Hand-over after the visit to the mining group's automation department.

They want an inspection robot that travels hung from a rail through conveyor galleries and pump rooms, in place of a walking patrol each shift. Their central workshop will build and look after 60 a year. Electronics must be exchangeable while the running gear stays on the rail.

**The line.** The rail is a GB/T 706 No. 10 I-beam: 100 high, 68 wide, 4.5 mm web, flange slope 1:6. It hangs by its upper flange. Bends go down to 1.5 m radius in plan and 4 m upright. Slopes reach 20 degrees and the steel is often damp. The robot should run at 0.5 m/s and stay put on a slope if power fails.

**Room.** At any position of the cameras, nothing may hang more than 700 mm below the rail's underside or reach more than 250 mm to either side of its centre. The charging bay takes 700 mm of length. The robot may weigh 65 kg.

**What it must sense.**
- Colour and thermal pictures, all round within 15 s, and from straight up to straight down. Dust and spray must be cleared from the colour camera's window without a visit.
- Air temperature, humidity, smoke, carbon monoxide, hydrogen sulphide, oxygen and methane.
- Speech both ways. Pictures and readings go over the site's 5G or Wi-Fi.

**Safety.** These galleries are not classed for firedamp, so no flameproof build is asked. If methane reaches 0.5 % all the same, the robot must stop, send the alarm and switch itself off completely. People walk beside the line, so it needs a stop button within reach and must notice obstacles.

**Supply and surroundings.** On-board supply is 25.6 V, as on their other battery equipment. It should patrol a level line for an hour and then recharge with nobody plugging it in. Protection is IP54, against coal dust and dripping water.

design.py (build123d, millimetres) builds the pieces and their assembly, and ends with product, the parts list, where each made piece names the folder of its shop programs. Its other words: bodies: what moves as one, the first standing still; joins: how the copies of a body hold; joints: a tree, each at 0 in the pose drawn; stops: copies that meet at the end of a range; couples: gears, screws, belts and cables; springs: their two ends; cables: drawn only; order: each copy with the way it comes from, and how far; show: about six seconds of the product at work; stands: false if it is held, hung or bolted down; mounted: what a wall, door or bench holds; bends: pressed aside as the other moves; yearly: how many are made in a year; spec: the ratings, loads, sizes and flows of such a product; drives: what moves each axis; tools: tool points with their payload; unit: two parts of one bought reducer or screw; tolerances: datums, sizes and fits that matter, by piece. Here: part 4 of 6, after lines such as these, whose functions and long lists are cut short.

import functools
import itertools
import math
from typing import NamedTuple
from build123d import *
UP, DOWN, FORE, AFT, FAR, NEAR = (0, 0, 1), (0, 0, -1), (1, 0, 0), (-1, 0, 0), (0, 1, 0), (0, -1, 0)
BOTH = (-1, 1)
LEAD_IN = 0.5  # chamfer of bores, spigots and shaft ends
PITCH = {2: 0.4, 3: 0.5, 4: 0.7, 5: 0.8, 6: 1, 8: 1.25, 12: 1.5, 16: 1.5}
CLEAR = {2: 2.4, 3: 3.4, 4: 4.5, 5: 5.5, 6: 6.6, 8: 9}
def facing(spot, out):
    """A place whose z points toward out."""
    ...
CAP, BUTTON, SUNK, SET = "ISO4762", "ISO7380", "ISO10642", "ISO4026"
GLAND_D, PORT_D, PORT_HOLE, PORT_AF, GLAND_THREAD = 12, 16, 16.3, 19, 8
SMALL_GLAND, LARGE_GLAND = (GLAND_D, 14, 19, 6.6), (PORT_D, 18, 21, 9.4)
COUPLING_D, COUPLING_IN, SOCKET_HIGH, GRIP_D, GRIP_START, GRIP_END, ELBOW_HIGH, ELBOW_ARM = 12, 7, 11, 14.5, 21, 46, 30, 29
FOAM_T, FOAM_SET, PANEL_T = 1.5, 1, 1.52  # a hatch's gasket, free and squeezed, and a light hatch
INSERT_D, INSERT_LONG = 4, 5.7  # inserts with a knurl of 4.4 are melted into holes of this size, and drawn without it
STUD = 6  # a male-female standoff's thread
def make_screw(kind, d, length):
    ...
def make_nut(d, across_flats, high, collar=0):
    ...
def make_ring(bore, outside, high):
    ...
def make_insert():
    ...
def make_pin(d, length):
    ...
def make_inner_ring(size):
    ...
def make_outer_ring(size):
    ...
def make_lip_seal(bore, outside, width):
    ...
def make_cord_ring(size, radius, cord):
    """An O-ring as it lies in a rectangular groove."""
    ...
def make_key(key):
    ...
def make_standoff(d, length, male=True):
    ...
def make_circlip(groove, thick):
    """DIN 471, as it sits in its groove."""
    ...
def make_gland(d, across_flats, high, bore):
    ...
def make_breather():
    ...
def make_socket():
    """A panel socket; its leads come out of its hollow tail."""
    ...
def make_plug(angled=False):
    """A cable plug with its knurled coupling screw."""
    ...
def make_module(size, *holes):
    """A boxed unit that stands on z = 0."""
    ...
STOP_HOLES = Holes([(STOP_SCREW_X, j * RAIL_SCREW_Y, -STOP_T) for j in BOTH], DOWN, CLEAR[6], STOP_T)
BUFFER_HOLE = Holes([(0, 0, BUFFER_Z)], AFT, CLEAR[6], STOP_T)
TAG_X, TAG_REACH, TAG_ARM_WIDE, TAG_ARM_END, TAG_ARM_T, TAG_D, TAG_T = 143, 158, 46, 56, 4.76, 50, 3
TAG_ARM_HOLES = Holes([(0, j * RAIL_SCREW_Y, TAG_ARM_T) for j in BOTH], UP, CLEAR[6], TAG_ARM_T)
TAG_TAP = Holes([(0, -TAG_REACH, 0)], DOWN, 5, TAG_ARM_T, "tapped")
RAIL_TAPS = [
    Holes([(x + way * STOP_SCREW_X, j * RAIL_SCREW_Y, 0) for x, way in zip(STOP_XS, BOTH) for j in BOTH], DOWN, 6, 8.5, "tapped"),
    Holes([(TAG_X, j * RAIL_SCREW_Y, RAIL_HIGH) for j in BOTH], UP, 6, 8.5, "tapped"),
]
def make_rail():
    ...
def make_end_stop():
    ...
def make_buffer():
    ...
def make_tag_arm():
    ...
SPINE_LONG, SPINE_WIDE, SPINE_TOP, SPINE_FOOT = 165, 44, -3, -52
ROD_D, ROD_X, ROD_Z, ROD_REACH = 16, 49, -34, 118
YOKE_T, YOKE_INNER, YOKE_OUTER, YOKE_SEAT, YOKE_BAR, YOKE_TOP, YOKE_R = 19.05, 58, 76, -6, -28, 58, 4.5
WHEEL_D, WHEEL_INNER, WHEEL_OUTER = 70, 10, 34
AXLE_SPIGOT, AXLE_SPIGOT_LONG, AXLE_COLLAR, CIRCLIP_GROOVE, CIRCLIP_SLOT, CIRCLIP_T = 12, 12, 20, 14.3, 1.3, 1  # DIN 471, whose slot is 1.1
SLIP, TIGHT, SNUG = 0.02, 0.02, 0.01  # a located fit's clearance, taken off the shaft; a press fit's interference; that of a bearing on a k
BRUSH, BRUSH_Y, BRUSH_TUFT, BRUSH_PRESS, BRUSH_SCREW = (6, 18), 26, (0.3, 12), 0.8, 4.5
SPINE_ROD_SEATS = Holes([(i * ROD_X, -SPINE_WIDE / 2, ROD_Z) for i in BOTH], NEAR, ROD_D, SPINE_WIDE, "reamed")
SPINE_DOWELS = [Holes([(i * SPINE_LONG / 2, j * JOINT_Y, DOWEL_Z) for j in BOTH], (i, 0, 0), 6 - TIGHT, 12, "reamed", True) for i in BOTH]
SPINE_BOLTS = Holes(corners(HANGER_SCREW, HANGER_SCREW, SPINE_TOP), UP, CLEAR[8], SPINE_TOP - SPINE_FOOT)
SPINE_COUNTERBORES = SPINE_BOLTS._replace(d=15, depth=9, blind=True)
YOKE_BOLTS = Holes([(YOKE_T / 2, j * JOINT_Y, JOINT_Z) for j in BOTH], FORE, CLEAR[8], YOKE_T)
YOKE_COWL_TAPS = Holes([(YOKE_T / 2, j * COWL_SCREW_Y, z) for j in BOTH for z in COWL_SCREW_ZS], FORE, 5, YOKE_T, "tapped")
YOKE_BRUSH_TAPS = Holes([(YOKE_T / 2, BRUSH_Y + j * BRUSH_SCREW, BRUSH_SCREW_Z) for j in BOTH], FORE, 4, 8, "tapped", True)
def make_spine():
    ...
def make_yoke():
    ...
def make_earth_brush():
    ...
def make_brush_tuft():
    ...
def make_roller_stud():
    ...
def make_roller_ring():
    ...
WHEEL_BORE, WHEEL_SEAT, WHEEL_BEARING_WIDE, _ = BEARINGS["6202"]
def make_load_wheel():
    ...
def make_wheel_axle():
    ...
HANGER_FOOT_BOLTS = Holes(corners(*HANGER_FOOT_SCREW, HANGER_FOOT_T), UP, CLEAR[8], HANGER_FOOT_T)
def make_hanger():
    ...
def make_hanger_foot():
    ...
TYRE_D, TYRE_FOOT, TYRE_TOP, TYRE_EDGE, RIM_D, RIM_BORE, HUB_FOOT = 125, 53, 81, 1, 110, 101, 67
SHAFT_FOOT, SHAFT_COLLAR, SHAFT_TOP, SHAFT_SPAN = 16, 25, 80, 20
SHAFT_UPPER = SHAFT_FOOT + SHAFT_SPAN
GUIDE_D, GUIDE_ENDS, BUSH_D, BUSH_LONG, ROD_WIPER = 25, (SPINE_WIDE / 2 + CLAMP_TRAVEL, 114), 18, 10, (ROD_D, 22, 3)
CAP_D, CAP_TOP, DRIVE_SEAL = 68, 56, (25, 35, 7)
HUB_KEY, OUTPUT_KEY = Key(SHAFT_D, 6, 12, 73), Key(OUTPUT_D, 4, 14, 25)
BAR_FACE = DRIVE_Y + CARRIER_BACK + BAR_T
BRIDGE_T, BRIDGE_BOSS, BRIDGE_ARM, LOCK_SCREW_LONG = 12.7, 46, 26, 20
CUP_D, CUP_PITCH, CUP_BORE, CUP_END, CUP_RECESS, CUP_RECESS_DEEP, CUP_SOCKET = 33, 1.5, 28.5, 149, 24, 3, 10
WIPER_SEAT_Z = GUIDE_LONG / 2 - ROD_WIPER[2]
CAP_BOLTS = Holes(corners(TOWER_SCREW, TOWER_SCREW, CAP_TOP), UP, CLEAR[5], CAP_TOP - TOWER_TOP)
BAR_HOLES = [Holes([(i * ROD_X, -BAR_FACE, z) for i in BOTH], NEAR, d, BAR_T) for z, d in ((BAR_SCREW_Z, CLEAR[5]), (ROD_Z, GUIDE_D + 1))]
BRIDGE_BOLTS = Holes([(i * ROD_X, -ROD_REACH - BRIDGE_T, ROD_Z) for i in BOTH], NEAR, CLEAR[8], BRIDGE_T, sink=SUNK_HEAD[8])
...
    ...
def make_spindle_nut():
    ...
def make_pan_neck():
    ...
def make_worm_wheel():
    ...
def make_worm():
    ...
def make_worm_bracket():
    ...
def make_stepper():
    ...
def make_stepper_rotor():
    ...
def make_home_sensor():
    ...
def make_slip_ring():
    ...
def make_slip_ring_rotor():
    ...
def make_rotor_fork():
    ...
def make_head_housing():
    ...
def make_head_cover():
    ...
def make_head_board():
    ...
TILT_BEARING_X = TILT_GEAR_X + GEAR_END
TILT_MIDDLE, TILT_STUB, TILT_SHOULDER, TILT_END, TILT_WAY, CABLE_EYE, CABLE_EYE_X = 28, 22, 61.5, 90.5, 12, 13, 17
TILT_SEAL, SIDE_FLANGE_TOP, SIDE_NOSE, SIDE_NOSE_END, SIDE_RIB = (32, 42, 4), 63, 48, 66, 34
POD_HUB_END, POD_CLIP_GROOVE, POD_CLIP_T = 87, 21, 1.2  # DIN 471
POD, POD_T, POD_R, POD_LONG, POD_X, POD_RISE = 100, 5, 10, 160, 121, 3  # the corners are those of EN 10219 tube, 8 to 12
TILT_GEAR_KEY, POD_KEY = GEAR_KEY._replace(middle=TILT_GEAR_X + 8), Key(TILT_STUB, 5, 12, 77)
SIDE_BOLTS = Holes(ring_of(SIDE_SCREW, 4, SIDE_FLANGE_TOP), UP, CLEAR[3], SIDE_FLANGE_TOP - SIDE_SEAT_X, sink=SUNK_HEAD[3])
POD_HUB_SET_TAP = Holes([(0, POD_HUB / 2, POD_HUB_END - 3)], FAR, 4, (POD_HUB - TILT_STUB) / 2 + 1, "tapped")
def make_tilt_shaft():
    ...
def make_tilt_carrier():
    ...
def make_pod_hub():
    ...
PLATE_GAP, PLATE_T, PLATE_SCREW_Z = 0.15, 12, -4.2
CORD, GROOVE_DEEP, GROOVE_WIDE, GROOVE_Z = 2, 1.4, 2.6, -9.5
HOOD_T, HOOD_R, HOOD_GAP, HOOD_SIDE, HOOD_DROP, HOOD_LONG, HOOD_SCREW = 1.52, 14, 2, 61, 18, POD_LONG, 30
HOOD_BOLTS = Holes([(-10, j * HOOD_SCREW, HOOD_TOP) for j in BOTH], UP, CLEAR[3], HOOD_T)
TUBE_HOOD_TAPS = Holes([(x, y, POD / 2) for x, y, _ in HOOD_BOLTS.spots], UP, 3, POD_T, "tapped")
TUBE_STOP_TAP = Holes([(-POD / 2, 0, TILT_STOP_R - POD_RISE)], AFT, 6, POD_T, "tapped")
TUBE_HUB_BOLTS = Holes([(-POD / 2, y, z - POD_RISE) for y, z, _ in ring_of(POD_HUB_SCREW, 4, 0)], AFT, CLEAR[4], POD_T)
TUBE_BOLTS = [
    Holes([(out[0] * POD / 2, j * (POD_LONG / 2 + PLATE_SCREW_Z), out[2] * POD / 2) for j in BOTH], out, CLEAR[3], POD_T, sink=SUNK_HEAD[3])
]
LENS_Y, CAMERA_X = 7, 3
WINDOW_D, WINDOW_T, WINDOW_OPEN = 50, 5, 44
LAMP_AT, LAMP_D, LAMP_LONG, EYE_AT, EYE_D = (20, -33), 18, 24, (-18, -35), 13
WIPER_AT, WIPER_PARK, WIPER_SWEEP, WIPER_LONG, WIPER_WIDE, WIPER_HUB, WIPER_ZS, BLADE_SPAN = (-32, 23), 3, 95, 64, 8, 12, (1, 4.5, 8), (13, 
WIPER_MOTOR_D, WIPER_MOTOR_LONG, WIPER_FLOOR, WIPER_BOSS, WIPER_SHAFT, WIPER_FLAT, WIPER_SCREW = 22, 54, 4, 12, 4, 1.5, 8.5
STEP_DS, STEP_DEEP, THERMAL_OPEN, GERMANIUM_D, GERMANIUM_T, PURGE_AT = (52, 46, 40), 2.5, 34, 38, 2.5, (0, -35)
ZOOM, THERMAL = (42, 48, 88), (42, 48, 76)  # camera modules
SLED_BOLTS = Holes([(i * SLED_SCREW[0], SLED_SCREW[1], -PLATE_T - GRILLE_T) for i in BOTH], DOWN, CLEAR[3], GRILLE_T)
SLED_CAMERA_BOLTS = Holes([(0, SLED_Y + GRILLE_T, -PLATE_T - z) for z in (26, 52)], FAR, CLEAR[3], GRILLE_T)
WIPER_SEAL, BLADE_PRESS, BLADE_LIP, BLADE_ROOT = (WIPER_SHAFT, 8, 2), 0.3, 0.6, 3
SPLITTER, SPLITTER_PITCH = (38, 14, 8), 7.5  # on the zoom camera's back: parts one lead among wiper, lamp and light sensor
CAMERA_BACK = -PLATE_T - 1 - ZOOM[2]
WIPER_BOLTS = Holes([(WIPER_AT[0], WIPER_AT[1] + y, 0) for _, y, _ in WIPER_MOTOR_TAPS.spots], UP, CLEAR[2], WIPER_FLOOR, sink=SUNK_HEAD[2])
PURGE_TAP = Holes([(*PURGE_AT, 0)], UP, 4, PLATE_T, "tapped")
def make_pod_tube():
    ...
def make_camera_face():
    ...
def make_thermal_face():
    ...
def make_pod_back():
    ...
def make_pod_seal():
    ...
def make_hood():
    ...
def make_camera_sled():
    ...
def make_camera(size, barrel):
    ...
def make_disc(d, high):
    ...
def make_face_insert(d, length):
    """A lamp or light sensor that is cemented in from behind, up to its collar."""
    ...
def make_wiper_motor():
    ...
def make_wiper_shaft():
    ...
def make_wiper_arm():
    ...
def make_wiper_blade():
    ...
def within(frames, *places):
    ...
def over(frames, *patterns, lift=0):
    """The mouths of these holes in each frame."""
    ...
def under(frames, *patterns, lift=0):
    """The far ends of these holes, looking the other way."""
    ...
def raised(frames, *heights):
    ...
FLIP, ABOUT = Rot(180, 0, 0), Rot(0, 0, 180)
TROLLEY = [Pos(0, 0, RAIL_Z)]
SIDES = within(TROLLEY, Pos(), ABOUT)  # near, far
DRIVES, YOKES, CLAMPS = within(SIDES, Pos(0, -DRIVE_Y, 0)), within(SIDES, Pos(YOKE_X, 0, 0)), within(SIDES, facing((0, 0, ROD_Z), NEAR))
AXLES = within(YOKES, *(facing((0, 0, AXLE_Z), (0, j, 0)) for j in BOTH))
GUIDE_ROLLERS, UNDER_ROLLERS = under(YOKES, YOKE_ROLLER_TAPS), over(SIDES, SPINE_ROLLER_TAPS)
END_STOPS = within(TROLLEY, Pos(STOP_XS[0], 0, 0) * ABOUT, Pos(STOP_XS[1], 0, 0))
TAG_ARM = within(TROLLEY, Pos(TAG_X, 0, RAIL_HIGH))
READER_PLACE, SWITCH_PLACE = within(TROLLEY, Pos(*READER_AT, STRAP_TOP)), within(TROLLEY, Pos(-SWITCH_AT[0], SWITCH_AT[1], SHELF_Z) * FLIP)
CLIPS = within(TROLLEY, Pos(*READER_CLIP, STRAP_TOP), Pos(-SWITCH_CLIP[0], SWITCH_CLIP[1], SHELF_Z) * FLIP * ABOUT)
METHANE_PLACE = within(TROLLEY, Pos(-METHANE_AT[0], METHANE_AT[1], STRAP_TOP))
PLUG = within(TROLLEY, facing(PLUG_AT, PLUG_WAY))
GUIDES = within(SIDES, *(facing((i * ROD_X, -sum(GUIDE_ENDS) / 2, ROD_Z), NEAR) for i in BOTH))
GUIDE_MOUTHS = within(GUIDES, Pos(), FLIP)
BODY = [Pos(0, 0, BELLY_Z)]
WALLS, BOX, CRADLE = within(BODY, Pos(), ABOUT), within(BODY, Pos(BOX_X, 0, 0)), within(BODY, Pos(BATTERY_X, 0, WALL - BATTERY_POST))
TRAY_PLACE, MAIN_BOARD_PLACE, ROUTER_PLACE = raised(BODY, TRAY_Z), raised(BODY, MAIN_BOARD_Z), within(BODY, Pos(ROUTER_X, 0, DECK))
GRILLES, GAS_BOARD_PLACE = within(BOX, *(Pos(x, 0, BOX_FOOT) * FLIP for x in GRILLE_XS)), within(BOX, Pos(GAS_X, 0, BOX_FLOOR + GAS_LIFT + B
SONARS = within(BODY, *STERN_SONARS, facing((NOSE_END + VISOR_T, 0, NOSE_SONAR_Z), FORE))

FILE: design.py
ISOLATOR_PLACE, STOP_BUTTON_PLACE = (within(BODY, Pos(BOSS_AT[0], j * BOSS_AT[1], 0) * FLIP) for j in BOTH)
AERIALS = within(BODY, *(Pos(AERIAL_AT[0], j * AERIAL_AT[1], AERIAL_SEAT[1]) for j in BOTH))
VOICE, PROBE, SMOKE = within(BODY, CHIN.location * FLIP), within(BODY, Pos(PROBE_X, 0, 0)), within(BODY, Pos(SMOKE_X, 0, WALL))
BOX_MOUTH, ROOF_PLACE = within(BOX, Plane.YZ.offset(BOX_LONG / 2).location * Pos(0, HATCH_Z)), within(BODY, ROOF.location)
CELLS = within(GAS_BOARD_PLACE, *(Pos(x, 0, BOARD_T + RECEPTACLE_RIM[1]) for x in CELL_XS))


def port(at, out, arm):
    """A socket's place on the case; an angled plug's lead leaves it toward arm."""
    return BODY[0] * Plane(at, x_dir=arm, z_dir=out).location


def end_port(i, j, level):
    return port((i * CASE_LONG / 2, j * PORT_Y, PORT_ZS[level]), (i, 0, 0), (0, j, 0))


def lid_ports(name, at):
    return {f"{side} {name}": port((i * at[0], i * at[1], LID_TOP), UP, FORE) for side, i in (("near", 1), ("far", -1))}


ANGLED_PORTS = {
    "stop": end_port(-1, 1, 1), "router": end_port(-1, 1, 0), "stern sonars": end_port(-1, -1, 0),
    "near lamp": end_port(1, -1, 1), "far lamp": end_port(1, 1, 1), "reader": port((*SENSOR_PORT, LID_TOP), UP, (-3, -4, 0)),
    "dock switch": port((-SENSOR_PORT[0], SENSOR_PORT[1], LID_TOP), UP, (-1, -4, 0)),
}
STRAIGHT_PORTS = {"nose sonar": end_port(1, -1, 0), "speaker": end_port(1, 1, 0), **lid_ports("encoder", ENCODER_PORT)}
MOTOR_PORTS, HEAD_PORT = lid_ports("motor", MOTOR_PORT), over(BODY, FRAME_HEAD_PORT)
CHARGE_PORT = [port(SIDE_PORT.spots[0], FAR, AFT)]
PORTS = {**ANGLED_PORTS, **STRAIGHT_PORTS, **MOTOR_PORTS, "head": HEAD_PORT[0], "charger": CHARGE_PORT[0]}

STAND = [Pos(PAN_X, 0, TILT_Z)]
HEAD = within(STAND, Rot(0, 0, PAN))
HAND_HOLE = within(STAND, Plane((0, POST / 2, HAND_Z), x_dir=FORE, z_dir=FAR).location)
PODS = within(HEAD, Rot(TILT, 0, 0))
LEFTWARD = Plane((0, 0, 0), x_dir=DOWN, z_dir=AFT).location
TILT_SHAFT = within(PODS, LEFTWARD)
TILT_CARRIERS, POD_HUBS = within(HEAD, LEFTWARD, LEFTWARD * FLIP), within(TILT_SHAFT, Pos(), FLIP)
WORM_WHEELS = [*raised(STAND, PAN_GEAR_Z), *raised(TILT_SHAFT, TILT_GEAR_X)]  # pan, tilt
BRACKETS = within(HEAD, Pos(CENTRES, 0, PAN_GEAR_Z), LEFTWARD * Pos(CENTRES, 0, TILT_GEAR_X))
WORMS = [bracket * Plane((0, 0, 0), x_dir=AFT, z_dir=FAR).location * Rot(0, 0, pose * TEETH) for bracket, pose in zip(BRACKETS, (PAN, TILT))]
STEPPERS = within(BRACKETS, Plane((0, STEPPER_Y, 0), x_dir=FORE, z_dir=NEAR).location)
HOME_SENSORS = within(BRACKETS, Pos(SMALL_TAP_X, HOME_Y, -BRACKET_BAR) * FLIP)
HEAD_BOARD_PLACE = within(HEAD, Pos(HEAD_BOARD_X, 0, HOUSING_RIM + HEAD_BOARD_LIFT))
POD_MIDDLES = within(PODS, *(Pos(i * POD_X, 0, POD_RISE) for i in BOTH))  # left, right
TUBES = [POD_MIDDLES[0] * ABOUT, POD_MIDDLES[1]]
FRONT = Plane((0, -POD_LONG / 2, 0), x_dir=FORE, z_dir=NEAR).location
FACES, BACKS = within(POD_MIDDLES, FRONT), within(POD_MIDDLES, ABOUT * FRONT)
SLEDS = [FACES[0] * Pos(CAMERA_X, 0, 0), FACES[1]]
WIPER = within(FACES[:1], Pos(*WIPER_AT, 0) * Rot(0, 0, WIPER_PARK))

# bore, outside, thickness
AXLE_WASHER, HUB_WASHER, HOOD_SPACER = (6.4, 17, 3), (9, 28, 3), (3.2, 8, HOOD_GAP)
# thread, across flats, height
NUTS = {
    "Buffer nut": (6, 10, 5.2), "Clip nut": (5, 8, 4.7), "Port nut": (PORT_D, PORT_AF, 2.8), "Sonar nut": (SONAR_D, 24, 4), "Switch nut": (STOP_THREAD, 19, 4),
    "Isolator nut": (ISOLATOR_THREAD, 27, 4), "Aerial nut": (AERIAL_STUD, 13, 4), "Foot nut": (6, 10, 5.2, 1.8), "Lock nut": (5, 8, 4.7),
}
# thread, length, with a stud
STANDOFFS = {
    "Cowl standoff": (5, COWL_POST, True), "Tray standoff": (3, TRAY_LIFT, True), "Board standoff": (3, BOARD_LIFT, True), "Box pillar": (5, PILLAR_LONG, True),
    "Battery post": (5, BATTERY_POST, True), "Gas standoff": (3, GAS_LIFT, False), "Head standoff": (3, HEAD_BOARD_LIFT, False),
}
# standard, thread, length, places
SCREWS = {
    "Stop screw": (CAP, 6, 16, over(END_STOPS, STOP_HOLES)),
    "Tag arm screw": (CAP, 6, 12, over(TAG_ARM, TAG_ARM_HOLES)),
    "Tag screw": (BUTTON, 5, 8, over(TAG_ARM, TAG_TAP, lift=TAG_T)),
    "Yoke screw": (CAP, 8, 35, over(YOKES, YOKE_BOLTS)),
    "Axle screw": (CAP, 6, 20, raised(AXLES, YOKE_OUTER + AXLE_WASHER[2])),
    "Rod screw": (SET, 6, 8, within(TROLLEY, *(Pos(i * ROD_X, 0, ROD_Z - ROD_D / 2 - 8) * FLIP for i in BOTH))),
    "Spine screw": (CAP, 8, 55, over(TROLLEY, SPINE_BOLTS, lift=-SPINE_COUNTERBORES.depth)),
    "Tower screw": (CAP, 5, 50, over(DRIVES, CAP_BOLTS)),
    "Hub screw": (BUTTON, 8, 16, raised(DRIVES, TYRE_TOP + HUB_WASHER[2])),
    "Bar screw": (CAP, 5, 16, over(SIDES, BAR_HOLES[0])),
    "Bridge screw": (SUNK, 8, 25, over(SIDES, BRIDGE_BOLTS)),
    "Bracket screw": (CAP, 5, 16, over(SIDES[:1], *COWL_BOLTS, lift=STRAP_T)),
    "Cowl screw": (CAP, 5, 12, over(SIDES[1:], *COWL_BOLTS)),
    "Reader screw": (CAP, 3, 10, over(READER_PLACE, READER_TAPS, lift=STRAP_T)),
    "Dock switch screw": (CAP, 3, 10, over(SWITCH_PLACE, SWITCH_TAPS, lift=STRAP_T)),
    "Methane head screw": (CAP, 3, 10, over(METHANE_PLACE, METHANE_TAPS, lift=STRAP_T)),
    "Clip screw": (CAP, 5, 12, [CLIPS[0] * Pos(0, 0, -STRAP_T) * FLIP, CLIPS[1] * Pos(0, 0, 2 * CLIP_T)]),
    "Lid screw": (CAP, 6, 16, over(BODY, LID_BOLTS)),
    "Hanger screw": (CAP, 8, 20, over(raised(BODY, LID_TOP), HANGER_FOOT_BOLTS)),
    "Brush screw": (BUTTON, 4, 12, over(YOKES, YOKE_BRUSH_TAPS, lift=BRUSH[0])),
    "Roof screw": (BUTTON, 3, 8, over(ROOF_PLACE, ROOF_BOLTS, lift=FOAM_SET)),
    "Post hatch screw": (BUTTON, 3, 6, over(HAND_HOLE, HAND_BOLTS, lift=FOAM_SET)),
    "Belly screw": (CAP, 4, 8, over(BODY, shell_bolts(BELLY_SPOTS + CHEEK_SPOTS))),
    "Resistor screw": (CAP, 4, 20, over(BODY, FRAME_RESISTOR_TAPS, lift=RESISTOR[2])),
    "Module screw": (BUTTON, 3, 6, over(TRAY_PLACE, TRAY_MODULE_HOLES)),
    "Main board screw": (BUTTON, 3, 6, over(MAIN_BOARD_PLACE, MAIN_BOARD_HOLES)),
    "Router screw": (CAP, 4, 8, over(ROUTER_PLACE, ROUTER_EARS)),
    "Shell screw": (BUTTON, 4, 8, over(BODY, *map(shell_bolts, SHELL_SCREW_SPOTS.values()))),
    "Speaker screw": (CAP, 3, 8, over(VOICE, VOICE_BOLTS)),
    "Smoke sensor screw": (CAP, 4, 12, over(SMOKE, SMOKE_BOLTS)),
    "Probe bracket screw": (CAP, 4, 12, over(BODY, PROBE_BRACKET_HOLES[0])),
    "Probe screw": (BUTTON, 3, 8, over(BODY, PROBE_BRACKET_HOLES[1])),
    "Cradle screw": (BUTTON, 5, 10, over(CRADLE, CRADLE_BOLTS)),
    "Box screw": (BUTTON, 5, 10, over(BOX, BOX_BOLTS)),
    "Hatch screw": (CAP, 4, 10, over(BOX_MOUTH, HATCH_BOLTS, lift=FOAM_SET)),
    "Grille screw": (CAP, 3, 10, over(GRILLES, GRILLE_BOLTS)),
    "Grille rim screw": (CAP, 3, 5, over(GRILLES, GRILLE_RIM_BOLTS)),
    "Gas board screw": (BUTTON, 3, 6, under(GAS_BOARD_PLACE, GAS_BOARD_HOLES)),
    "Post screw": (CAP, 5, 12, over(STAND, POST_BOLTS)),
    "Foot screw": (CAP, 6, 25, over(STAND, BASE_BOLTS)),
    "Neck screw": (CAP, 4, 16, over(HEAD, NECK_BOLTS, lift=-NECK_COUNTERBORES.depth)),
    "Pan drive screw": (SUNK, 4, 25, over(HEAD, HOUSING_PAN_BOLTS)),
    "Tilt drive screw": (SUNK, 4, 30, over(HEAD, HOUSING_TILT_BOLTS)),
    "Tilt stop screw": (CAP, 6, 8, over(HEAD, *HOUSING_STOP_TAPS)),
    "Pod stop screw": (CAP, 6, 8, over(TUBES, TUBE_STOP_TAP)),
    "Stepper screw": (BUTTON, 3, 8, over(BRACKETS, BRACKET_BOLTS)),
    "Worm screw": (SET, 3, 4, within(WORMS, facing((-STEPPER_FLAT - 4, 0, WORM_SET_TAP.spots[0][2]), AFT))),
    "Home sensor screw": (BUTTON, 3, 10, raised(HOME_SENSORS, HOME_SENSOR[2])),
    "Fork screw": (BUTTON, 3, 6, over(BRACKETS[:1], FORK_BOLTS)),
    "Carrier screw": (SUNK, 3, 8, over(TILT_CARRIERS, SIDE_BOLTS)),
    "Cover screw": (SUNK, 4, 12, over(HEAD, COVER_BOLTS)),
    "Head standoff screw": (SUNK, 3, 10, over(HEAD, COVER_BOARD_BOLTS)),
    "Head board screw": (BUTTON, 3, 6, over(HEAD_BOARD_PLACE, HEAD_BOARD_HOLES)),
    "Pod hub screw": (BUTTON, 4, 10, over(TUBES, TUBE_HUB_BOLTS)),
    "Pod set screw": (SET, 4, 6, within(POD_HUBS, facing((0, (TILT_STUB - SLIP) / 2 + 6, POD_HUB_SET_TAP.spots[0][2]), FAR))),
    "Pod screw": (SUNK, 3, 8, over(TUBES, *TUBE_BOLTS)),
    "Hood screw": (BUTTON, 3, 8, over(TUBES, HOOD_BOLTS)),
    "Sled screw": (BUTTON, 3, 6, over(SLEDS, SLED_BOLTS)),
    "Camera screw": (BUTTON, 3, 6, over(SLEDS, SLED_CAMERA_BOLTS)),
    "Wiper motor screw": (SUNK, 2, 8, over(FACES[:1], WIPER_BOLTS)),
    "Wiper screw": (SET, 3, 4, within(WIPER, facing((0, WIPER_FLAT + 4, WIPER_ZS[1]), FAR))),
    "Purge screw": (BUTTON, 4, 8, over(FACES[1:], PURGE_TAP)),
}
# size and places of the ball bearings
BALL_BEARINGS = {
    "Wheel": ("6202", raised(AXLES, WHEEL_INNER, WHEEL_OUTER - WHEEL_BEARING_WIDE)),
    "Drive": ("6004", raised(DRIVES, SHAFT_FOOT, SHAFT_UPPER)),
    "Pan": ("6005", raised(STAND, *PAN_BEARING_ZS)),
    "Tilt": ("6805", raised(TILT_CARRIERS, TILT_BEARING_X)),
    "Worm": ("6800", raised(WORMS, WORM_FAR, WORM_NEAR - WORM_BEARING_WIDE)),
}
PLACES = {
    **{name: screw[3] for name, screw in SCREWS.items()},
    **{f"{name} {ring} ring": places for name, (_, places) in BALL_BEARINGS.items() for ring in ("inner", "outer")},
    **dict.fromkeys(["Rail", "Spine", "Reader bracket", "Switch bracket"], TROLLEY),
    "End stop": END_STOPS, "Buffer": over(END_STOPS, BUFFER_HOLE), "Buffer nut": under(END_STOPS, BUFFER_HOLE), "Tag arm": TAG_ARM,
    "Position tag": over(TAG_ARM, TAG_TAP),
    "Yoke": YOKES, "Yoke dowel": over(SIDES, SPINE_DOWELS[1], lift=-10), "Guide rod": over(TROLLEY, SPINE_ROD_SEATS, lift=-SPINE_WIDE / 2),
    **dict.fromkeys(["Hanger", "Hanger foot"], raised(BODY, LID_TOP)), "Earth brush": YOKES, "Brush tuft": YOKES,
    **dict.fromkeys(["Roller stud", "Roller ring"], [*GUIDE_ROLLERS, *UNDER_ROLLERS]),
    "Wheel axle": AXLES, "Load wheel": AXLES, "Circlip": raised(AXLES, WHEEL_INNER - CIRCLIP_T), "Axle washer": raised(AXLES, YOKE_OUTER),
    **dict.fromkeys(
        [
            "Drive carrier", "Bearing cap", "Drive shaft", "Drive spacer", "Seal sleeve", "Wheel hub", "Tyre", "Reducer case", "Reducer output", "Motor stator",
            "Motor rotor", "Motor brake", "Motor encoder",
        ],
        DRIVES,
    ),
    "Guide sleeve": GUIDES, "Carrier bush": raised(GUIDE_MOUTHS, WIPER_SEAT_Z - BUSH_LONG), "Rod wiper": raised(GUIDE_MOUTHS, WIPER_SEAT_Z),
    "Drive seal": raised(DRIVES, CAP_TOP - DRIVE_SEAL[2]), "Hub key": raised(DRIVES, HUB_KEY.middle), "Hub washer": raised(DRIVES, TYRE_TOP),
    "Pressure bar": SIDES, "Clamp bridge": SIDES, "Cowl": SIDES, "Cowl standoff": over(YOKES, YOKE_COWL_TAPS), "Clamp cup": CLAMPS,
    "Clamp spring": raised(CLAMPS, BAR_FACE), "Lock nut": over(SIDES, BRIDGE_LOCK_TAP),
    "Lock screw": over(SIDES, BRIDGE_LOCK_TAP, lift=LOCK_SCREW_LONG - (BRIDGE_BOSS - CUP_D) / 2),
    "Methane head": METHANE_PLACE,
    "Tag reader": READER_PLACE, "Dock switch": SWITCH_PLACE, "Cable clip": CLIPS, "Clip nut": [CLIPS[0] * Pos(0, 0, 2 * CLIP_T), CLIPS[1] * Pos(0, 0, -STRAP_T) * FLIP],
    "Plug nut": PLUG, "Plug grip": PLUG, "Cable tie": within(raised(TROLLEY, TIE_Z + TIE_WIDE / 2), Pos(), Rot(0, 180, 0)),
    **dict.fromkeys(["Frame plate", "Case flange", "Case lid", "Tail shell", "Nose shell", "Probe bracket"], BODY), "Visor": within(BODY, Pos(-BOND_LINE, 0, 0)),
    "Lid seal": raised(BODY, LID_TOP - LID_T - LID_GROOVE_DEEP + LID_CORD / 2), "Case wall": WALLS, "Wall gland": [end_port(-1, -1, 1)],
    "Breather": over(WALLS[1:], SIDE_PORT), "Port nut": under(WALLS, *CASE_PORTS, SIDE_PORT), "Floor gland": over(BODY, FRAME_PORTS),
    "Signal socket": [*ANGLED_PORTS.values(), *STRAIGHT_PORTS.values()], "Angled plug": [*ANGLED_PORTS.values()], "Straight plug": [*STRAIGHT_PORTS.values()],
    **dict.fromkeys(["Motor socket", "Motor plug"], [*MOTOR_PORTS.values()]), **dict.fromkeys(["Head socket", "Head plug"], HEAD_PORT),
    **dict.fromkeys(["Charge socket", "Charge plug"], CHARGE_PORT),
    "Roof cord": raised(BODY, ROOF_LEDGE + ROOF_CORD / 2), "Seam gasket": within(within(BODY, Pos(SEAM_SEAT + FOAM_T / 2, 0, 0)), Pos(), ABOUT),
    "Roof gasket": ROOF_PLACE, "Roof hatch": raised(ROOF_PLACE, FOAM_SET), "Roof insert": over(ROOF_PLACE, ROOF_BOLTS, lift=-PANEL_T - INSERT_LONG),
    "Tray standoff": over(BODY, FRAME_TRAY_TAPS), "Tray": TRAY_PLACE, "Board standoff": over(TRAY_PLACE, TRAY_HOLES), "Main board": MAIN_BOARD_PLACE,
    "Router": ROUTER_PLACE, "Braking resistor": within(BODY, Pos(*RESISTOR_AT, DECK)),
    "Motor driver": within(TRAY_PLACE, *(Pos(-i * DRIVER_X, 0, TRAY_T) for i in BOTH)), "Computer": raised(TRAY_PLACE, TRAY_T),
    **dict.fromkeys(["Box wrap", "Box end", "Box frame"], BOX), "Box gasket": raised(BOX, -PAD_T), "Hatch gasket": BOX_MOUTH, "Box hatch": raised(BOX_MOUTH, FOAM_SET),
    "Box pillar": over(BODY, FRAME_PILLAR_TAPS), "Gas grille": GRILLES, "Cell pad": within(GRILLES, FLIP), "Gas standoff": under(BOX, BOX_GRILLE_HOLES),
    "Gas board": GAS_BOARD_PLACE, "Gas cell": CELLS, "Cell socket": over(GAS_BOARD_PLACE, CELL_SOCKETS),
    "Battery post": over(BODY, FRAME_BATTERY_TAPS), "Battery cradle": CRADLE, "Battery": CRADLE,
    "Main fuse": within(CRADLE, Pos(BATTERY[0] / 2 - BATTERY_PLUG_IN, FUSE_Y, BATTERY_PLUG_Z)),
    "Battery plug": within(CRADLE, Pos(BATTERY[0] / 2 - BATTERY_PLUG_IN, 0, BATTERY_PLUG_Z)), "Battery pad": within(BODY, Pos(BATTERY_X, 0, WALL - PAD_T)),
    **dict.fromkeys(["Status lens", "Status lamp"], within(BODY, *LENS_PLACES)),
    "Sonar": SONARS, "Sonar nut": [sonar * Pos(0, 0, -wall) * FLIP for sonar, wall in zip(SONARS, (WALL, WALL, WALL + VISOR_T))],
    "Isolator": ISOLATOR_PLACE, "Isolator key": ISOLATOR_PLACE, "Stop button": STOP_BUTTON_PLACE, "Stop mushroom": STOP_BUTTON_PLACE,
    "Isolator nut": within(ISOLATOR_PLACE, Pos(0, 0, -WALL) * FLIP), "Switch nut": within(STOP_BUTTON_PLACE, Pos(0, 0, -WALL) * FLIP),
    "Aerial": AERIALS, "Aerial nut": within(AERIALS, Pos(0, 0, AERIAL_SEAT[0] - AERIAL_SEAT[1]) * FLIP),
    "Speaker": within(BODY, CHIN.location * Pos(0, 0, WALL + 0.5)), "Speaker grille": VOICE, "Speaker insert": over(VOICE, VOICE_BOLTS, lift=-GRILLE_T - INSERT_LONG),
    "Microphone": within(BODY, MIC.location * Pos(0, 0, MIC_SEAT)),
    "Charge receiver": within(BODY, Plane((CHARGER_AT[0], TAIL_ROWS[-1][2] - WALL, CHARGER_AT[1]), x_dir=FORE, z_dir=NEAR).location),
    "Smoke sensor": SMOKE, "Smoke seal": raised(SMOKE, LID_CORD / 2 - LID_GROOVE_DEEP), "Climate probe": PROBE, "Probe light": PROBE,
    **dict.fromkeys(["Post tube", "Post top", "Post foot", "Pan base", "Pan spindle"], STAND),
    "Foot nut": over(STAND, FOOT_BOLTS), "Spindle nut": raised(STAND, BASE_TOP), "Pan spacer": raised(STAND, *(z + PAN_BEARING_WIDE for z in PAN_BEARING_ZS)),

    "Pan seal": raised(STAND, BASE_FOOT), "Post gasket": HAND_HOLE, "Post hatch": raised(HAND_HOLE, FOAM_SET),
    "Base key": raised(STAND, BASE_KEY.middle), "Slip ring": raised(STAND, SLIP_RING_FOOT), "Slip ring rotor": raised(HEAD, ROTOR_FOOT), "Rotor fork": BRACKETS[:1],
    "Worm wheel": WORM_WHEELS, "Gear key": raised(WORM_WHEELS, GEAR_KEY.middle - PAN_GEAR_Z), "Home magnet": over(WORM_WHEELS, MAGNET_SEAT, lift=-MAGNET_SEAT.depth),
    "Worm bracket": BRACKETS, "Worm": WORMS, "Worm shim": raised(WORMS, WORM_FLOOR), "Stepper": STEPPERS, "Home sensor": HOME_SENSORS,
    "Stepper rotor": within(WORMS, Plane((0, 0, STEPPER_Y), x_dir=NEAR, z_dir=DOWN).location),
    **dict.fromkeys(["Head housing", "Pan neck", "Head cover"], HEAD), "Drive dowel": over(HEAD, HOUSING_PAN_DOWELS, HOUSING_TILT_DOWELS, lift=-DRIVE_DOWEL[1] - LEAD_IN),
    "Cover dowel": over(HEAD, HOUSING_DOWELS, lift=-6), "Head standoff": under(HEAD, COVER_BOARD_BOLTS), "Head board": HEAD_BOARD_PLACE,
    "Tilt shaft": TILT_SHAFT, "Tilt carrier": TILT_CARRIERS, "Tilt seal": raised(TILT_CARRIERS, SIDE_NOSE_END - TILT_SEAL[2]), "Pod hub": POD_HUBS,
    "Pod key": raised(POD_HUBS, POD_KEY.middle), "Pod circlip": raised(POD_HUBS, POD_HUB_END + CIRCLIP_SLOT - POD_CLIP_T),
    "Pod tube": TUBES, "Hood": TUBES, "Hood spacer": over(TUBES, TUBE_HOOD_TAPS), "Pod back": BACKS, "Pod seal": raised(FACES + BACKS, GROOVE_Z), "Camera sled": SLEDS,
    "Camera face": FACES[:1], "Zoom camera": SLEDS[:1], "Window": within(SLEDS[:1], Pos(0, LENS_Y, -WINDOW_T)), "Lamp": within(FACES[:1], Pos(*LAMP_AT)),
    "Light sensor": within(FACES[:1], Pos(*EYE_AT)), "Lead splitter": within(SLEDS[:1], Pos(0, LENS_Y, CAMERA_BACK) * FLIP),
    "Wiper seal": within(FACES[:1], Pos(*WIPER_AT, -WIPER_SEAL[2])), "Wiper motor": within(FACES[:1], Pos(*WIPER_AT, -WIPER_FLOOR)),
    **dict.fromkeys(["Wiper shaft", "Wiper arm", "Wiper blade"], WIPER),
    "Thermal face": FACES[1:], "Thermal camera": SLEDS[1:], "Germanium window": within(SLEDS[1:], Pos(0, LENS_Y, -PLATE_T)),
}


def placed(name, piece):
    return [place * piece for place in PLACES[name]]


def screws(name):
    return placed(name, make_screw(*SCREWS[name][:3]))


def nuts(name):
    return placed(name, make_nut(*NUTS[name]))


def standoffs(name):
    return placed(name, make_standoff(*STANDOFFS[name]))


def inner_rings(name):
    return placed(f"{name} inner ring", make_inner_ring(BALL_BEARINGS[name][0]))


def outer_rings(name):
    return placed(f"{name} outer ring", make_outer_ring(BALL_BEARINGS[name][0]))


if __name__ == "__main__":
    assembly = Compound(children=[
        *placed("Rail", make_rail()),  # Rail
        *placed("Spine", make_spine()),  # Spine
        *placed("Reader bracket", make_reader_bracket()),  # Reader bracket
        *placed("Switch bracket", make_switch_bracket()),  # Switch bracket
        *placed("End stop", make_end_stop()),  # End stop
        *placed("Buffer", make_buffer()),  # Buffer
        *nuts("Buffer nut"),  # Buffer nut
        *placed("Tag arm", make_tag_arm()),  # Tag arm
        *placed("Position tag", make_ring(CLEAR[5], TAG_D, TAG_T)),  # Position tag
        *placed("Yoke", make_yoke()),  # Yoke
        *placed("Yoke dowel", make_pin(6, 20)),  # Yoke dowel
        *placed("Guide rod", make_guide_rod()),  # Guide rod
        *placed("Hanger", make_hanger()),  # Hanger
        *placed("Hanger foot", make_hanger_foot()),  # Hanger foot
        *placed("Earth brush", make_earth_brush()),  # Earth brush
        *placed("Brush tuft", make_brush_tuft()),  # Brush tuft
        *placed("Roller stud", make_roller_stud()),  # Roller stud
        *placed("Roller ring", make_roller_ring()),  # Roller ring
        *placed("Wheel axle", make_wheel_axle()),  # Wheel axle
        *placed("Load wheel", make_load_wheel()),  # Load wheel
        *placed("Circlip", make_circlip(CIRCLIP_GROOVE, CIRCLIP_T)),  # Circlip
        *placed("Axle washer", make_ring(*AXLE_WASHER)),  # Axle washer
        *placed("Drive carrier", make_drive_carrier()),  # Drive carrier
        *placed("Bearing cap", make_bearing_cap()),  # Bearing cap
        *placed("Drive shaft", make_drive_shaft()),  # Drive shaft
        *placed("Drive spacer", make_drive_spacer()),  # Drive spacer
        *placed("Seal sleeve", make_seal_sleeve()),  # Seal sleeve
        *placed("Wheel hub", make_wheel_hub()),  # Wheel hub
        *placed("Tyre", make_tyre()),  # Tyre
        *placed("Reducer case", make_reducer_case()),  # Reducer case
        *placed("Reducer output", make_reducer_output()),  # Reducer output
        *placed("Motor stator", make_motor_stator()),  # Motor stator
        *placed("Motor rotor", make_motor_rotor()),  # Motor rotor
        *placed("Motor brake", make_motor_brake()),  # Motor brake
        *placed("Motor encoder", make_motor_encoder()),  # Motor encoder
        *placed("Guide sleeve", make_guide_sleeve()),  # Guide sleeve
        *placed("Rod wiper", make_lip_seal(*ROD_WIPER)),  # Rod wiper
        *placed("Carrier bush", make_ring(ROD_D + 2 * SLIP, BUSH_D + 2 * TIGHT, BUSH_LONG)),  # Carrier bush
        *placed("Drive seal", make_lip_seal(*DRIVE_SEAL)),  # Drive seal
        *placed("Hub key", make_key(HUB_KEY)),  # Hub key
        *placed("Hub washer", make_ring(*HUB_WASHER)),  # Hub washer
        *placed("Pressure bar", make_pressure_bar()),  # Pressure bar
        *placed("Clamp bridge", make_clamp_bridge()),  # Clamp bridge
        *placed("Cowl", make_cowl()),  # Cowl
        *standoffs("Cowl standoff"),  # Cowl standoff
        *placed("Clamp cup", make_clamp_cup()),  # Clamp cup
        *placed("Clamp spring", make_clamp_spring()),  # Clamp spring
        *nuts("Lock nut"),  # Lock nut
        *placed("Tag reader", make_module(READER, READER_TAPS)),  # Tag reader
        *placed("Dock switch", make_module(SWITCH, SWITCH_TAPS)),  # Dock switch
        *placed("Methane head", make_module(METHANE, METHANE_TAPS, METHANE_INLET)),  # Methane head
        *placed("Cable clip", make_cable_clip()),  # Cable clip
        *nuts("Clip nut"),  # Clip nut
        *placed("Plug nut", make_plug_nut()),  # Plug nut
        *placed("Plug grip", make_plug_grip()),  # Plug grip
        *placed("Cable tie", make_cable_tie()),  # Cable tie
        *placed("Frame plate", make_frame_plate()),  # Frame plate
        *placed("Case flange", make_case_flange()),  # Case flange
        *placed("Case lid", make_case_lid()),  # Case lid
        *placed("Tail shell", make_tail_shell()),  # Tail shell
        *placed("Nose shell", make_nose_shell()),  # Nose shell
        *placed("Probe bracket", make_probe_bracket()),  # Probe bracket
        *placed("Visor", make_visor()),  # Visor
        *placed("Lid seal", make_cord_ring(LID_GROOVE, LID_GROOVE_R, LID_CORD)),  # Lid seal
        *placed("Case wall", make_case_wall()),  # Case wall
        *placed("Wall gland", make_gland(*LARGE_GLAND)),  # Wall gland
        *placed("Breather", make_breather()),  # Breather
        *nuts("Port nut"),  # Port nut
        *placed("Signal socket", make_socket()),  # Signal socket
        *placed("Motor socket", make_socket()),  # Motor socket
        *placed("Head socket", make_socket()),  # Head socket
        *placed("Charge socket", make_socket()),  # Charge socket
        *placed("Angled plug", make_plug(angled=True)),  # Angled plug
        *placed("Straight plug", make_plug()),  # Straight plug
        *placed("Motor plug", make_plug()),  # Motor plug
        *placed("Head plug", make_plug()),  # Head plug
        *placed("Charge plug", make_plug(angled=True)),  # Charge plug
        *placed("Roof cord", make_roof_cord()),  # Roof cord
        *placed("Seam gasket", make_seam_gasket()),  # Seam gasket
        *placed("Roof gasket", make_roof_gasket()),  # Roof gasket
        *placed("Roof hatch", make_roof_hatch()),  # Roof hatch
        *placed("Roof insert", make_insert()),  # Roof insert
        *placed("Floor gland", make_gland(*SMALL_GLAND)),  # Floor gland
        *standoffs("Tray standoff"),  # Tray standoff
        *placed("Tray", make_tray()),  # Tray
        *standoffs("Board standoff"),  # Board standoff
        *placed("Main board", make_main_board()),  # Main board
        *placed("Router", make_router()),  # Router
        *placed("Motor driver", make_module(DRIVER, MODULE_TAPS)),  # Motor driver
        *placed("Computer", make_module(COMPUTER, MODULE_TAPS)),  # Computer
        *placed("Braking resistor", make_module(RESISTOR, RESISTOR_BOLTS)),  # Braking resistor
        *placed("Box wrap", make_box_wrap()),  # Box wrap
        *placed("Box end", make_box_end()),  # Box end
        *placed("Box frame", make_box_frame()),  # Box frame
        *placed("Box hatch", make_box_hatch()),  # Box hatch
        *placed("Box gasket", make_box_gasket()),  # Box gasket
        *placed("Hatch gasket", make_hatch_gasket()),  # Hatch gasket
        *standoffs("Box pillar"),  # Box pillar
        *placed("Gas grille", make_gas_grille()),  # Gas grille
        *placed("Cell pad", make_cell_pad()),  # Cell pad
        *standoffs("Gas standoff"),  # Gas standoff
        *placed("Gas board", make_gas_board()),  # Gas board
        *placed("Gas cell", make_gas_cell()),  # Gas cell
        *placed("Cell socket", make_cell_socket()),  # Cell socket
        *standoffs("Battery post"),  # Battery post
        *placed("Battery cradle", make_battery_cradle()),  # Battery cradle
        *placed("Battery", make_battery()),  # Battery
        *placed("Battery plug", make_battery_plug(BATTERY_PLUG)),  # Battery plug
        *placed("Main fuse", make_battery_plug(FUSE)),  # Main fuse
        *placed("Battery pad", make_battery_pad()),  # Battery pad
        *placed("Status lens", make_status_lens()),  # Status lens
        *placed("Status lamp", make_status_lamp()),  # Status lamp
        *placed("Sonar", make_sonar()),  # Sonar
        *nuts("Sonar nut"),  # Sonar nut
        *placed("Isolator", make_isolator()),  # Isolator
        *placed("Isolator key", make_isolator_key()),  # Isolator key
        *placed("Stop button", make_stop_button()),  # Stop button
        *placed("Stop mushroom", make_stop_mushroom()),  # Stop mushroom
        *nuts("Switch nut"),  # Switch nut
        *nuts("Isolator nut"),  # Isolator nut
        *placed("Aerial", make_aerial()),  # Aerial
        *nuts("Aerial nut"),  # Aerial nut
        *placed("Speaker", make_speaker()),  # Speaker
        *placed("Speaker grille", make_speaker_grille()),  # Speaker grille
        *placed("Speaker insert", make_insert()),  # Speaker insert
        *placed("Microphone", make_disc(MIC_D, MIC_HIGH)),  # Microphone
        *placed("Charge receiver", make_module(CHARGER)),  # Charge receiver
        *placed("Smoke sensor", make_smoke_sensor()),  # Smoke sensor
        *placed("Smoke seal", make_smoke_seal()),  # Smoke seal
        *placed("Climate probe", make_probe()),  # Climate probe
        *placed("Probe light", make_probe_light()),  # Probe light
        *placed("Post tube", make_post_tube()),  # Post tube
        *placed("Post top", make_post_top()),  # Post top
        *placed("Post foot", make_post_foot()),  # Post foot
        *placed("Post gasket", make_post_gasket()),  # Post gasket
        *placed("Post hatch", make_post_hatch()),  # Post hatch
        *placed("Pan base", make_pan_base()),  # Pan base
        *placed("Pan spindle", make_pan_spindle()),  # Pan spindle
        *nuts("Foot nut"),  # Foot nut
        *placed("Spindle nut", make_spindle_nut()),  # Spindle nut
        *placed("Pan spacer", make_pan_spacer()),  # Pan spacer
        *placed("Pan seal", make_lip_seal(*PAN_SEAL)),  # Pan seal
        *placed("Base key", make_key(BASE_KEY)),  # Base key
        *placed("Slip ring", make_slip_ring()),  # Slip ring
        *placed("Slip ring rotor", make_slip_ring_rotor()),  # Slip ring rotor
        *placed("Rotor fork", make_rotor_fork()),  # Rotor fork
        *placed("Worm wheel", make_worm_wheel()),  # Worm wheel
        *placed("Gear key", make_key(GEAR_KEY)),  # Gear key
        *placed("Home magnet", make_ring(0, MAGNET_D, MAGNET_LONG)),  # Home magnet
        *placed("Worm bracket", make_worm_bracket()),  # Worm bracket
        *placed("Worm", make_worm()),  # Worm
        *placed("Worm shim", make_ring(*WORM_SHIM)),  # Worm shim
        *placed("Stepper", make_stepper()),  # Stepper
        *placed("Home sensor", make_home_sensor()),  # Home sensor
        *placed("Stepper rotor", make_stepper_rotor()),  # Stepper rotor
        *placed("Head housing", make_head_housing()),  # Head housing
        *placed("Pan neck", make_pan_neck()),  # Pan neck
        *placed("Head cover", make_head_cover()),  # Head cover
        *placed("Cover dowel", make_pin(4, 10)),  # Cover dowel
        *placed("Drive dowel", make_pin(*DRIVE_DOWEL)),  # Drive dowel
        *standoffs("Head standoff"),  # Head standoff
        *placed("Head board", make_head_board()),  # Head board
        *placed("Tilt shaft", make_tilt_shaft()),  # Tilt shaft
        *placed("Tilt carrier", make_tilt_carrier()),  # Tilt carrier
        *placed("Tilt seal", make_lip_seal(*TILT_SEAL)),  # Tilt seal
        *placed("Pod hub", make_pod_hub()),  # Pod hub
        *placed("Pod key", make_key(POD_KEY)),  # Pod key
        *placed("Pod circlip", make_circlip(POD_CLIP_GROOVE, POD_CLIP_T)),  # Pod circlip
        *placed("Pod tube", make_pod_tube()),  # Pod tube
        *placed("Hood", make_hood()),  # Hood
        *placed("Hood spacer", make_ring(*HOOD_SPACER)),  # Hood spacer
        *placed("Pod back", make_pod_back()),  # Pod back
        *placed("Pod seal", make_pod_seal()),  # Pod seal
        *placed("Camera sled", make_camera_sled()),  # Camera sled
        *placed("Camera face", make_camera_face()),  # Camera face
        *placed("Zoom camera", make_camera(ZOOM, 40)),  # Zoom camera
        *placed("Window", make_disc(WINDOW_D, WINDOW_T)),  # Window
        *placed("Lamp", make_face_insert(LAMP_D, LAMP_LONG)),  # Lamp
        *placed("Light sensor", make_face_insert(EYE_D, LAMP_LONG)),  # Light sensor
        *placed("Lead splitter", make_module(SPLITTER)),  # Lead splitter
        *placed("Wiper seal", make_lip_seal(*WIPER_SEAL)),  # Wiper seal
        *placed("Wiper motor", make_wiper_motor()),  # Wiper motor
        *placed("Wiper shaft", make_wiper_shaft()),  # Wiper shaft
        *placed("Wiper arm", make_wiper_arm()),  # Wiper arm
        *placed("Wiper blade", make_wiper_blade()),  # Wiper blade
        *placed("Thermal face", make_thermal_face()),  # Thermal face
        *placed("Thermal camera", make_camera(THERMAL, 36)),  # Thermal camera
        *placed("Germanium window", make_disc(GERMANIUM_D, GERMANIUM_T - BOND_LINE)),  # Germanium window
        *inner_rings("Wheel"),  # Wheel inner ring
        *outer_rings("Wheel"),  # Wheel outer ring
        *inner_rings("Drive"),  # Drive inner ring
        *outer_rings("Drive"),  # Drive outer ring
        *inner_rings("Pan"),  # Pan inner ring
        *outer_rings("Pan"),  # Pan outer ring
        *inner_rings("Tilt"),  # Tilt inner ring
        *outer_rings("Tilt"),  # Tilt outer ring
        *inner_rings("Worm"),  # Worm inner ring
        *outer_rings("Worm"),  # Worm outer ring
        *screws("Stop screw"),  # Stop screw
        *screws("Tag arm screw"),  # Tag arm screw
        *screws("Tag screw"),  # Tag screw
        *screws("Yoke screw"),  # Yoke screw
        *screws("Axle screw"),  # Axle screw
        *screws("Rod screw"),  # Rod screw
        *screws("Spine screw"),  # Spine screw
        *screws("Tower screw"),  # Tower screw
        *screws("Hub screw"),  # Hub screw
        *screws("Bar screw"),  # Bar screw
        *screws("Bridge screw"),  # Bridge screw
        *placed("Lock screw", make_lock_screw()),  # Lock screw
        *screws("Bracket screw"),  # Bracket screw
        *screws("Cowl screw"),  # Cowl screw
        *screws("Reader screw"),  # Reader screw
        *screws("Dock switch screw"),  # Dock switch screw
        *screws("Methane head screw"),  # Methane head screw
        *screws("Clip screw"),  # Clip screw
        *screws("Lid screw"),  # Lid screw
        *screws("Hanger screw"),  # Hanger screw
        *screws("Brush screw"),  # Brush screw
        *screws("Roof screw"),  # Roof screw
        *screws("Post hatch screw"),  # Post hatch screw
        *screws("Belly screw"),  # Belly screw
        *screws("Resistor screw"),  # Resistor screw
        *screws("Module screw"),  # Module screw
        *screws("Main board screw"),  # Main board screw
        *screws("Router screw"),  # Router screw
        *screws("Shell screw"),  # Shell screw
        *screws("Speaker screw"),  # Speaker screw
        *screws("Smoke sensor screw"),  # Smoke sensor screw
        *screws("Probe bracket screw"),  # Probe bracket screw
        *screws("Probe screw"),  # Probe screw
        *screws("Cradle screw"),  # Cradle screw
        *screws("Box screw"),  # Box screw
        *screws("Hatch screw"),  # Hatch screw
        *screws("Grille screw"),  # Grille screw
        *screws("Grille rim screw"),  # Grille rim screw
        *screws("Gas board screw"),  # Gas board screw
        *screws("Post screw"),  # Post screw
        *screws("Foot screw"),  # Foot screw
        *screws("Neck screw"),  # Neck screw
        *screws("Pan drive screw"),  # Pan drive screw
        *screws("Tilt drive screw"),  # Tilt drive screw
        *screws("Tilt stop screw"),  # Tilt stop screw
        *screws("Pod stop screw"),  # Pod stop screw
        *screws("Stepper screw"),  # Stepper screw
        *screws("Worm screw"),  # Worm screw
        *screws("Home sensor screw"),  # Home sensor screw
        *screws("Fork screw"),  # Fork screw
        *screws("Carrier screw"),  # Carrier screw
        *screws("Cover screw"),  # Cover screw
        *screws("Head standoff screw"),  # Head standoff screw
        *screws("Head board screw"),  # Head board screw
        *screws("Pod hub screw"),  # Pod hub screw
        *screws("Pod set screw"),  # Pod set screw
        *screws("Pod screw"),  # Pod screw
        *screws("Hood screw"),  # Hood screw
        *screws("Sled screw"),  # Sled screw
        *screws("Camera screw"),  # Camera screw
        *screws("Wiper motor screw"),  # Wiper motor screw
        *screws("Wiper screw"),  # Wiper screw
        *screws("Purge screw"),  # Purge screw
    ])

# ---------------------------------------------------------------- the product


def made(name, material, finish):
    return {name: {"folder": name.lower().replace(" ", "_"), "material": material, "finish": finish}}


def bought(name, what, material=None, grams=None, finish=None, threads=None):
    entry = {"bought": what, "material": material, "grams": grams, "finish": finish, "threads": threads}
    return {name: {word: value for word, value in entry.items() if value}}


def thread(male, d, start, end, pitch=None):
    """Along the piece's z."""
    return {"male": male, "d": d, "pitch": pitch or PITCH[d], "from": [0, 0, start], "to": [0, 0, end]}


def tapped(holes, pitch=None):
    return [{"male": False, "d": holes.d, "pitch": pitch or PITCH[holes.d], "from": spot, "to": Vector(spot) - Vector(holes.out) * holes.depth} for spot in holes.spots]


def names(*pieces, side=None, sides=2):
    """The copies of these pieces: all, or those of one side."""
    return [f"{piece}-{k + 1}" for piece in pieces for k in range(len(PLACES[piece])) if side in (None, k * sides // len(PLACES[piece]))]


def place_of(copy):
    piece, _, number = copy.rpartition("-")
    return PLACES[piece][int(number) - 1]


def way(place, local=UP):
    return [round(v, 6) + 0 for v in (place * Pos(*local)).position - place.position]


def spot(place, *local):
    return [round(v, 4) + 0 for v in (place * Pos(*local)).position]


def put(copies, toward=None, travel=None):
    step = {"put": [copies] if isinstance(copies, str) else copies}
    return {**step, "from": toward, "travel": travel} if toward else step


def axial(copies, travel, local=UP):
    """A step for each copy, which comes in along one of its own axes."""
    return [put(copy, way(place_of(copy), local), travel) for copy in copies]


def driven(*pieces, **side):
    """Screws, nuts and standoffs go in along their axes."""
    return [step for piece in pieces for step in axial(names(piece, **side), SCREWS[piece][2] + 2 if piece in SCREWS else 12)]


def pressed(bearing, number, local, travel):
    return put([f"{bearing} {ring} ring-{number}" for ring in ("inner", "outer")], way(place_of(f"{bearing} inner ring-{number}"), local), travel)


def sockets(*ports):
    """The signal sockets of these ports."""
    return [f"Signal socket-{list(PORTS).index(name) + 1}" for name in ports]


def plugs(*ports):
    return [f"{kind} plug-{list(table).index(name) + 1}" for name in ports for kind, table in (("Angled", ANGLED_PORTS), ("Straight", STRAIGHT_PORTS)) if name in table]


def by_roof_hatch(plug):
    """A plug comes down through the tail's roof, across, and onto its socket."""
    place = place_of(plug) * Pos(0, 0, COUPLING_IN + 2)
    x, y, _ = spot(place, 0, 0, GRIP_START)
    return {"put": [plug], "path": [way(place, (0, 0, COUPLING_IN + 2)), (0, 0, 8), (ROOF.origin.X + 10 - x, 0, 0), (0, -y, 0), (0, 0, 90)]}


def group(name, *steps):
    return {"group": name, "steps": list(steps)}


def hinge(name, on, place, **more):
    return {"name": name, "type": "hinge", "on": on, "moves": name, "at": spot(place), "axis": way(place), **more}


def paired(first, second, join):
    """Joins each copy of one piece to the copy of the other that it belongs to."""
    ones, others = names(first), names(second)
    return [[one, others[k * len(others) // len(ones)], join] for k, one in enumerate(ones)]


S235, C45, STAINLESS, PA12 = "mild steel S235", "steel C45", "stainless steel 304", "PA12"
YELLOW, BLACK, GREY, WHITE, BLACKED, ZINC = "#e8d21c paint", "#1c1d20 paint", "#c4c7c4 paint", "#e4e5e0 paint", "blackened steel", "zinc steel"
GEAR_MOTOR = "planetary gearbox motor 52 mm, brushless 24 V 120 W 3000 rpm, reducer 35:1, spring brake 0.6 N m, encoder"
STEPPER_MOTOR = "hybrid stepper 42HS38, NEMA 17 flange, 1.2 A, 0.4 N m, shaft 5 with flat"
WIPER_MOTOR = "wiper gear motor GP22, 24 V 3 W, 30 rpm, 0.25 N m, reversible, with angle potentiometer"
ROLLER, SLIP_RING = "stud track roller 19 x 11, fully threaded stud M8 x 14", "capsule slip ring 12.5 mm, 14 ways, 2 A, two Ethernet links, slotted drive collar"
PROBE_NAME = "temperature and humidity probe 12 V RS485, with green pilot light"
BRUSH_NAME = "antistatic strip brush 18 mm, conductive nylon fibres in a steel back"
ISOLATOR_NAME, STOP_NAME = "potted key isolator switch 22 mm, 32 V 40 A, IP67", "potted emergency stop switch LA16, mushroom 30, 2 NC, 24 V 3 A, IP67"
SOCKETS = {
    "Signal socket": "A-coded, 8 poles, 2 A", "Motor socket": "L-coded, 5 poles, 16 A", "Head socket": "A-coded, 17 poles, 1.5 A",
    "Charge socket": "T-coded, 4 poles, 12 A",
}
PLUGS = {
    "Angled plug": ("angled", "Signal socket"), "Straight plug": ("straight", "Signal socket"), "Motor plug": ("straight", "Motor socket"),
    "Head plug": ("straight", "Head socket"), "Charge plug": ("angled", "Charge socket"),
}
WEATHER_SCREWS = (
    "Yoke screw", "Axle screw", "Rod screw", "Spine screw", "Hanger screw", "Lid screw", "Tower screw", "Hub screw", "Bar screw", "Bridge screw", "Foot screw",
    "Purge screw",
)

PIECES = [
    bought("Rail", "I-beam rail GB/T 706 No. 10, cut, tapped and cold-galvanised", S235, 12500, "#8d9394 paint", [t for holes in RAIL_TAPS for t in tapped(holes)]),
    made("End stop", S235, ZINC), made("Tag arm", S235, BLACK), made("Spine", S235, BLACK), made("Yoke", S235, BLACK), made("Hanger", S235, BLACK),
    made("Hanger foot", S235, BLACK), made("Wheel axle", C45, ZINC), made("Load wheel", "acetal (POM)", "#d9d2b4 plastic"), made("Guide rod", "hardened shaft steel", "chrome"),
    made("Drive carrier", S235, BLACK), made("Bearing cap", S235, BLACK), made("Drive shaft", C45, ZINC), made("Drive spacer", STAINLESS, STAINLESS),
    made("Seal sleeve", STAINLESS, STAINLESS), made("Guide sleeve", STAINLESS, STAINLESS),
    made("Wheel hub", S235, BLACK), made("Tyre", "TPU", "#6e3a2c plastic"), made("Pressure bar", S235, ZINC), made("Clamp bridge", S235, ZINC),
    made("Clamp cup", STAINLESS, STAINLESS), made("Clamp spring", "spring steel", BLACK),
    made("Cowl", "ABS V0", YELLOW), made("Reader bracket", S235, BLACK), made("Switch bracket", S235, BLACK),
    *(made(name, S235, BLACK) for name in ("Frame plate", "Case wall", "Case flange", "Case lid", "Box wrap", "Box end", "Box frame", "Box hatch")),
    made("Tray", S235, ZINC), made("Battery cradle", S235, ZINC), made("Roof hatch", S235, YELLOW), made("Post hatch", S235, YELLOW),
    # closed-cell EPDM
    *(made(name, "foam", "black foam") for name in ("Battery pad", "Cell pad", "Seam gasket", "Roof gasket", "Box gasket", "Hatch gasket", "Post gasket")),
    *(made(name, "FR4", "green plastic") for name in ("Main board", "Gas board", "Head board")),
    *(
        made(name, STAINLESS, STAINLESS)
        for name in (
            "Gas grille", "Speaker grille", "Probe bracket", "Rotor fork", "Camera sled", "Wiper arm", "Pan spindle", "Pan spacer", "Pan neck", "Tilt shaft",
            "Tilt carrier", "Pod hub",
        )
    ),
    made("Tail shell", PA12, YELLOW), made("Nose shell", PA12, YELLOW), made("Visor", PA12, "#3b3d40 paint"), made("Status lens", "resin", "#8e8f88 plastic"),
    made("Post tube", S235, YELLOW), made("Post top", S235, BLACK), made("Post foot", S235, BLACK), made("Pan base", S235, GREY),
    made("Head housing", "ductile iron", GREY), made("Head cover", S235, GREY), made("Worm bracket", S235, BLACKED), made("Worm", C45, C45),
    made("Worm wheel", "phosphor bronze", "phosphor bronze"),
    made("Pod tube", S235, WHITE), made("Hood", S235, WHITE), made("Pod back", S235, WHITE), made("Camera face", S235, BLACK), made("Thermal face", S235, BLACK),
    *(bought(name, f"{kind} M{d}x{length}", finish=ZINC if name in WEATHER_SCREWS else None) for name, (kind, d, length, _) in SCREWS.items()),
    *(bought(f"{name} {ring} ring", f"BEARING {size}") for name, (size, _) in BALL_BEARINGS.items() for ring in ("inner", "outer")),
    *(
        bought(
            name, f"hexagon standoff M{d} x {length}, {'male-female' if male else 'tapped through'}", S235, round(length * (0.15 if d == 3 else 0.42)), ZINC,
            [thread(True, d, 0, -STUD), thread(False, d, length, length - 10)] if male else [thread(False, d, 0, length)],
        )
        for name, (d, length, male) in STANDOFFS.items()
    ),
    bought("Buffer nut", "ISO4032 M6"), bought("Clip nut", "ISO4032 M5"), bought("Lock nut", "ISO4032 M5"), bought("Foot nut", "ISO7040 M6"), bought("Aerial nut", "ISO4035 M8"),
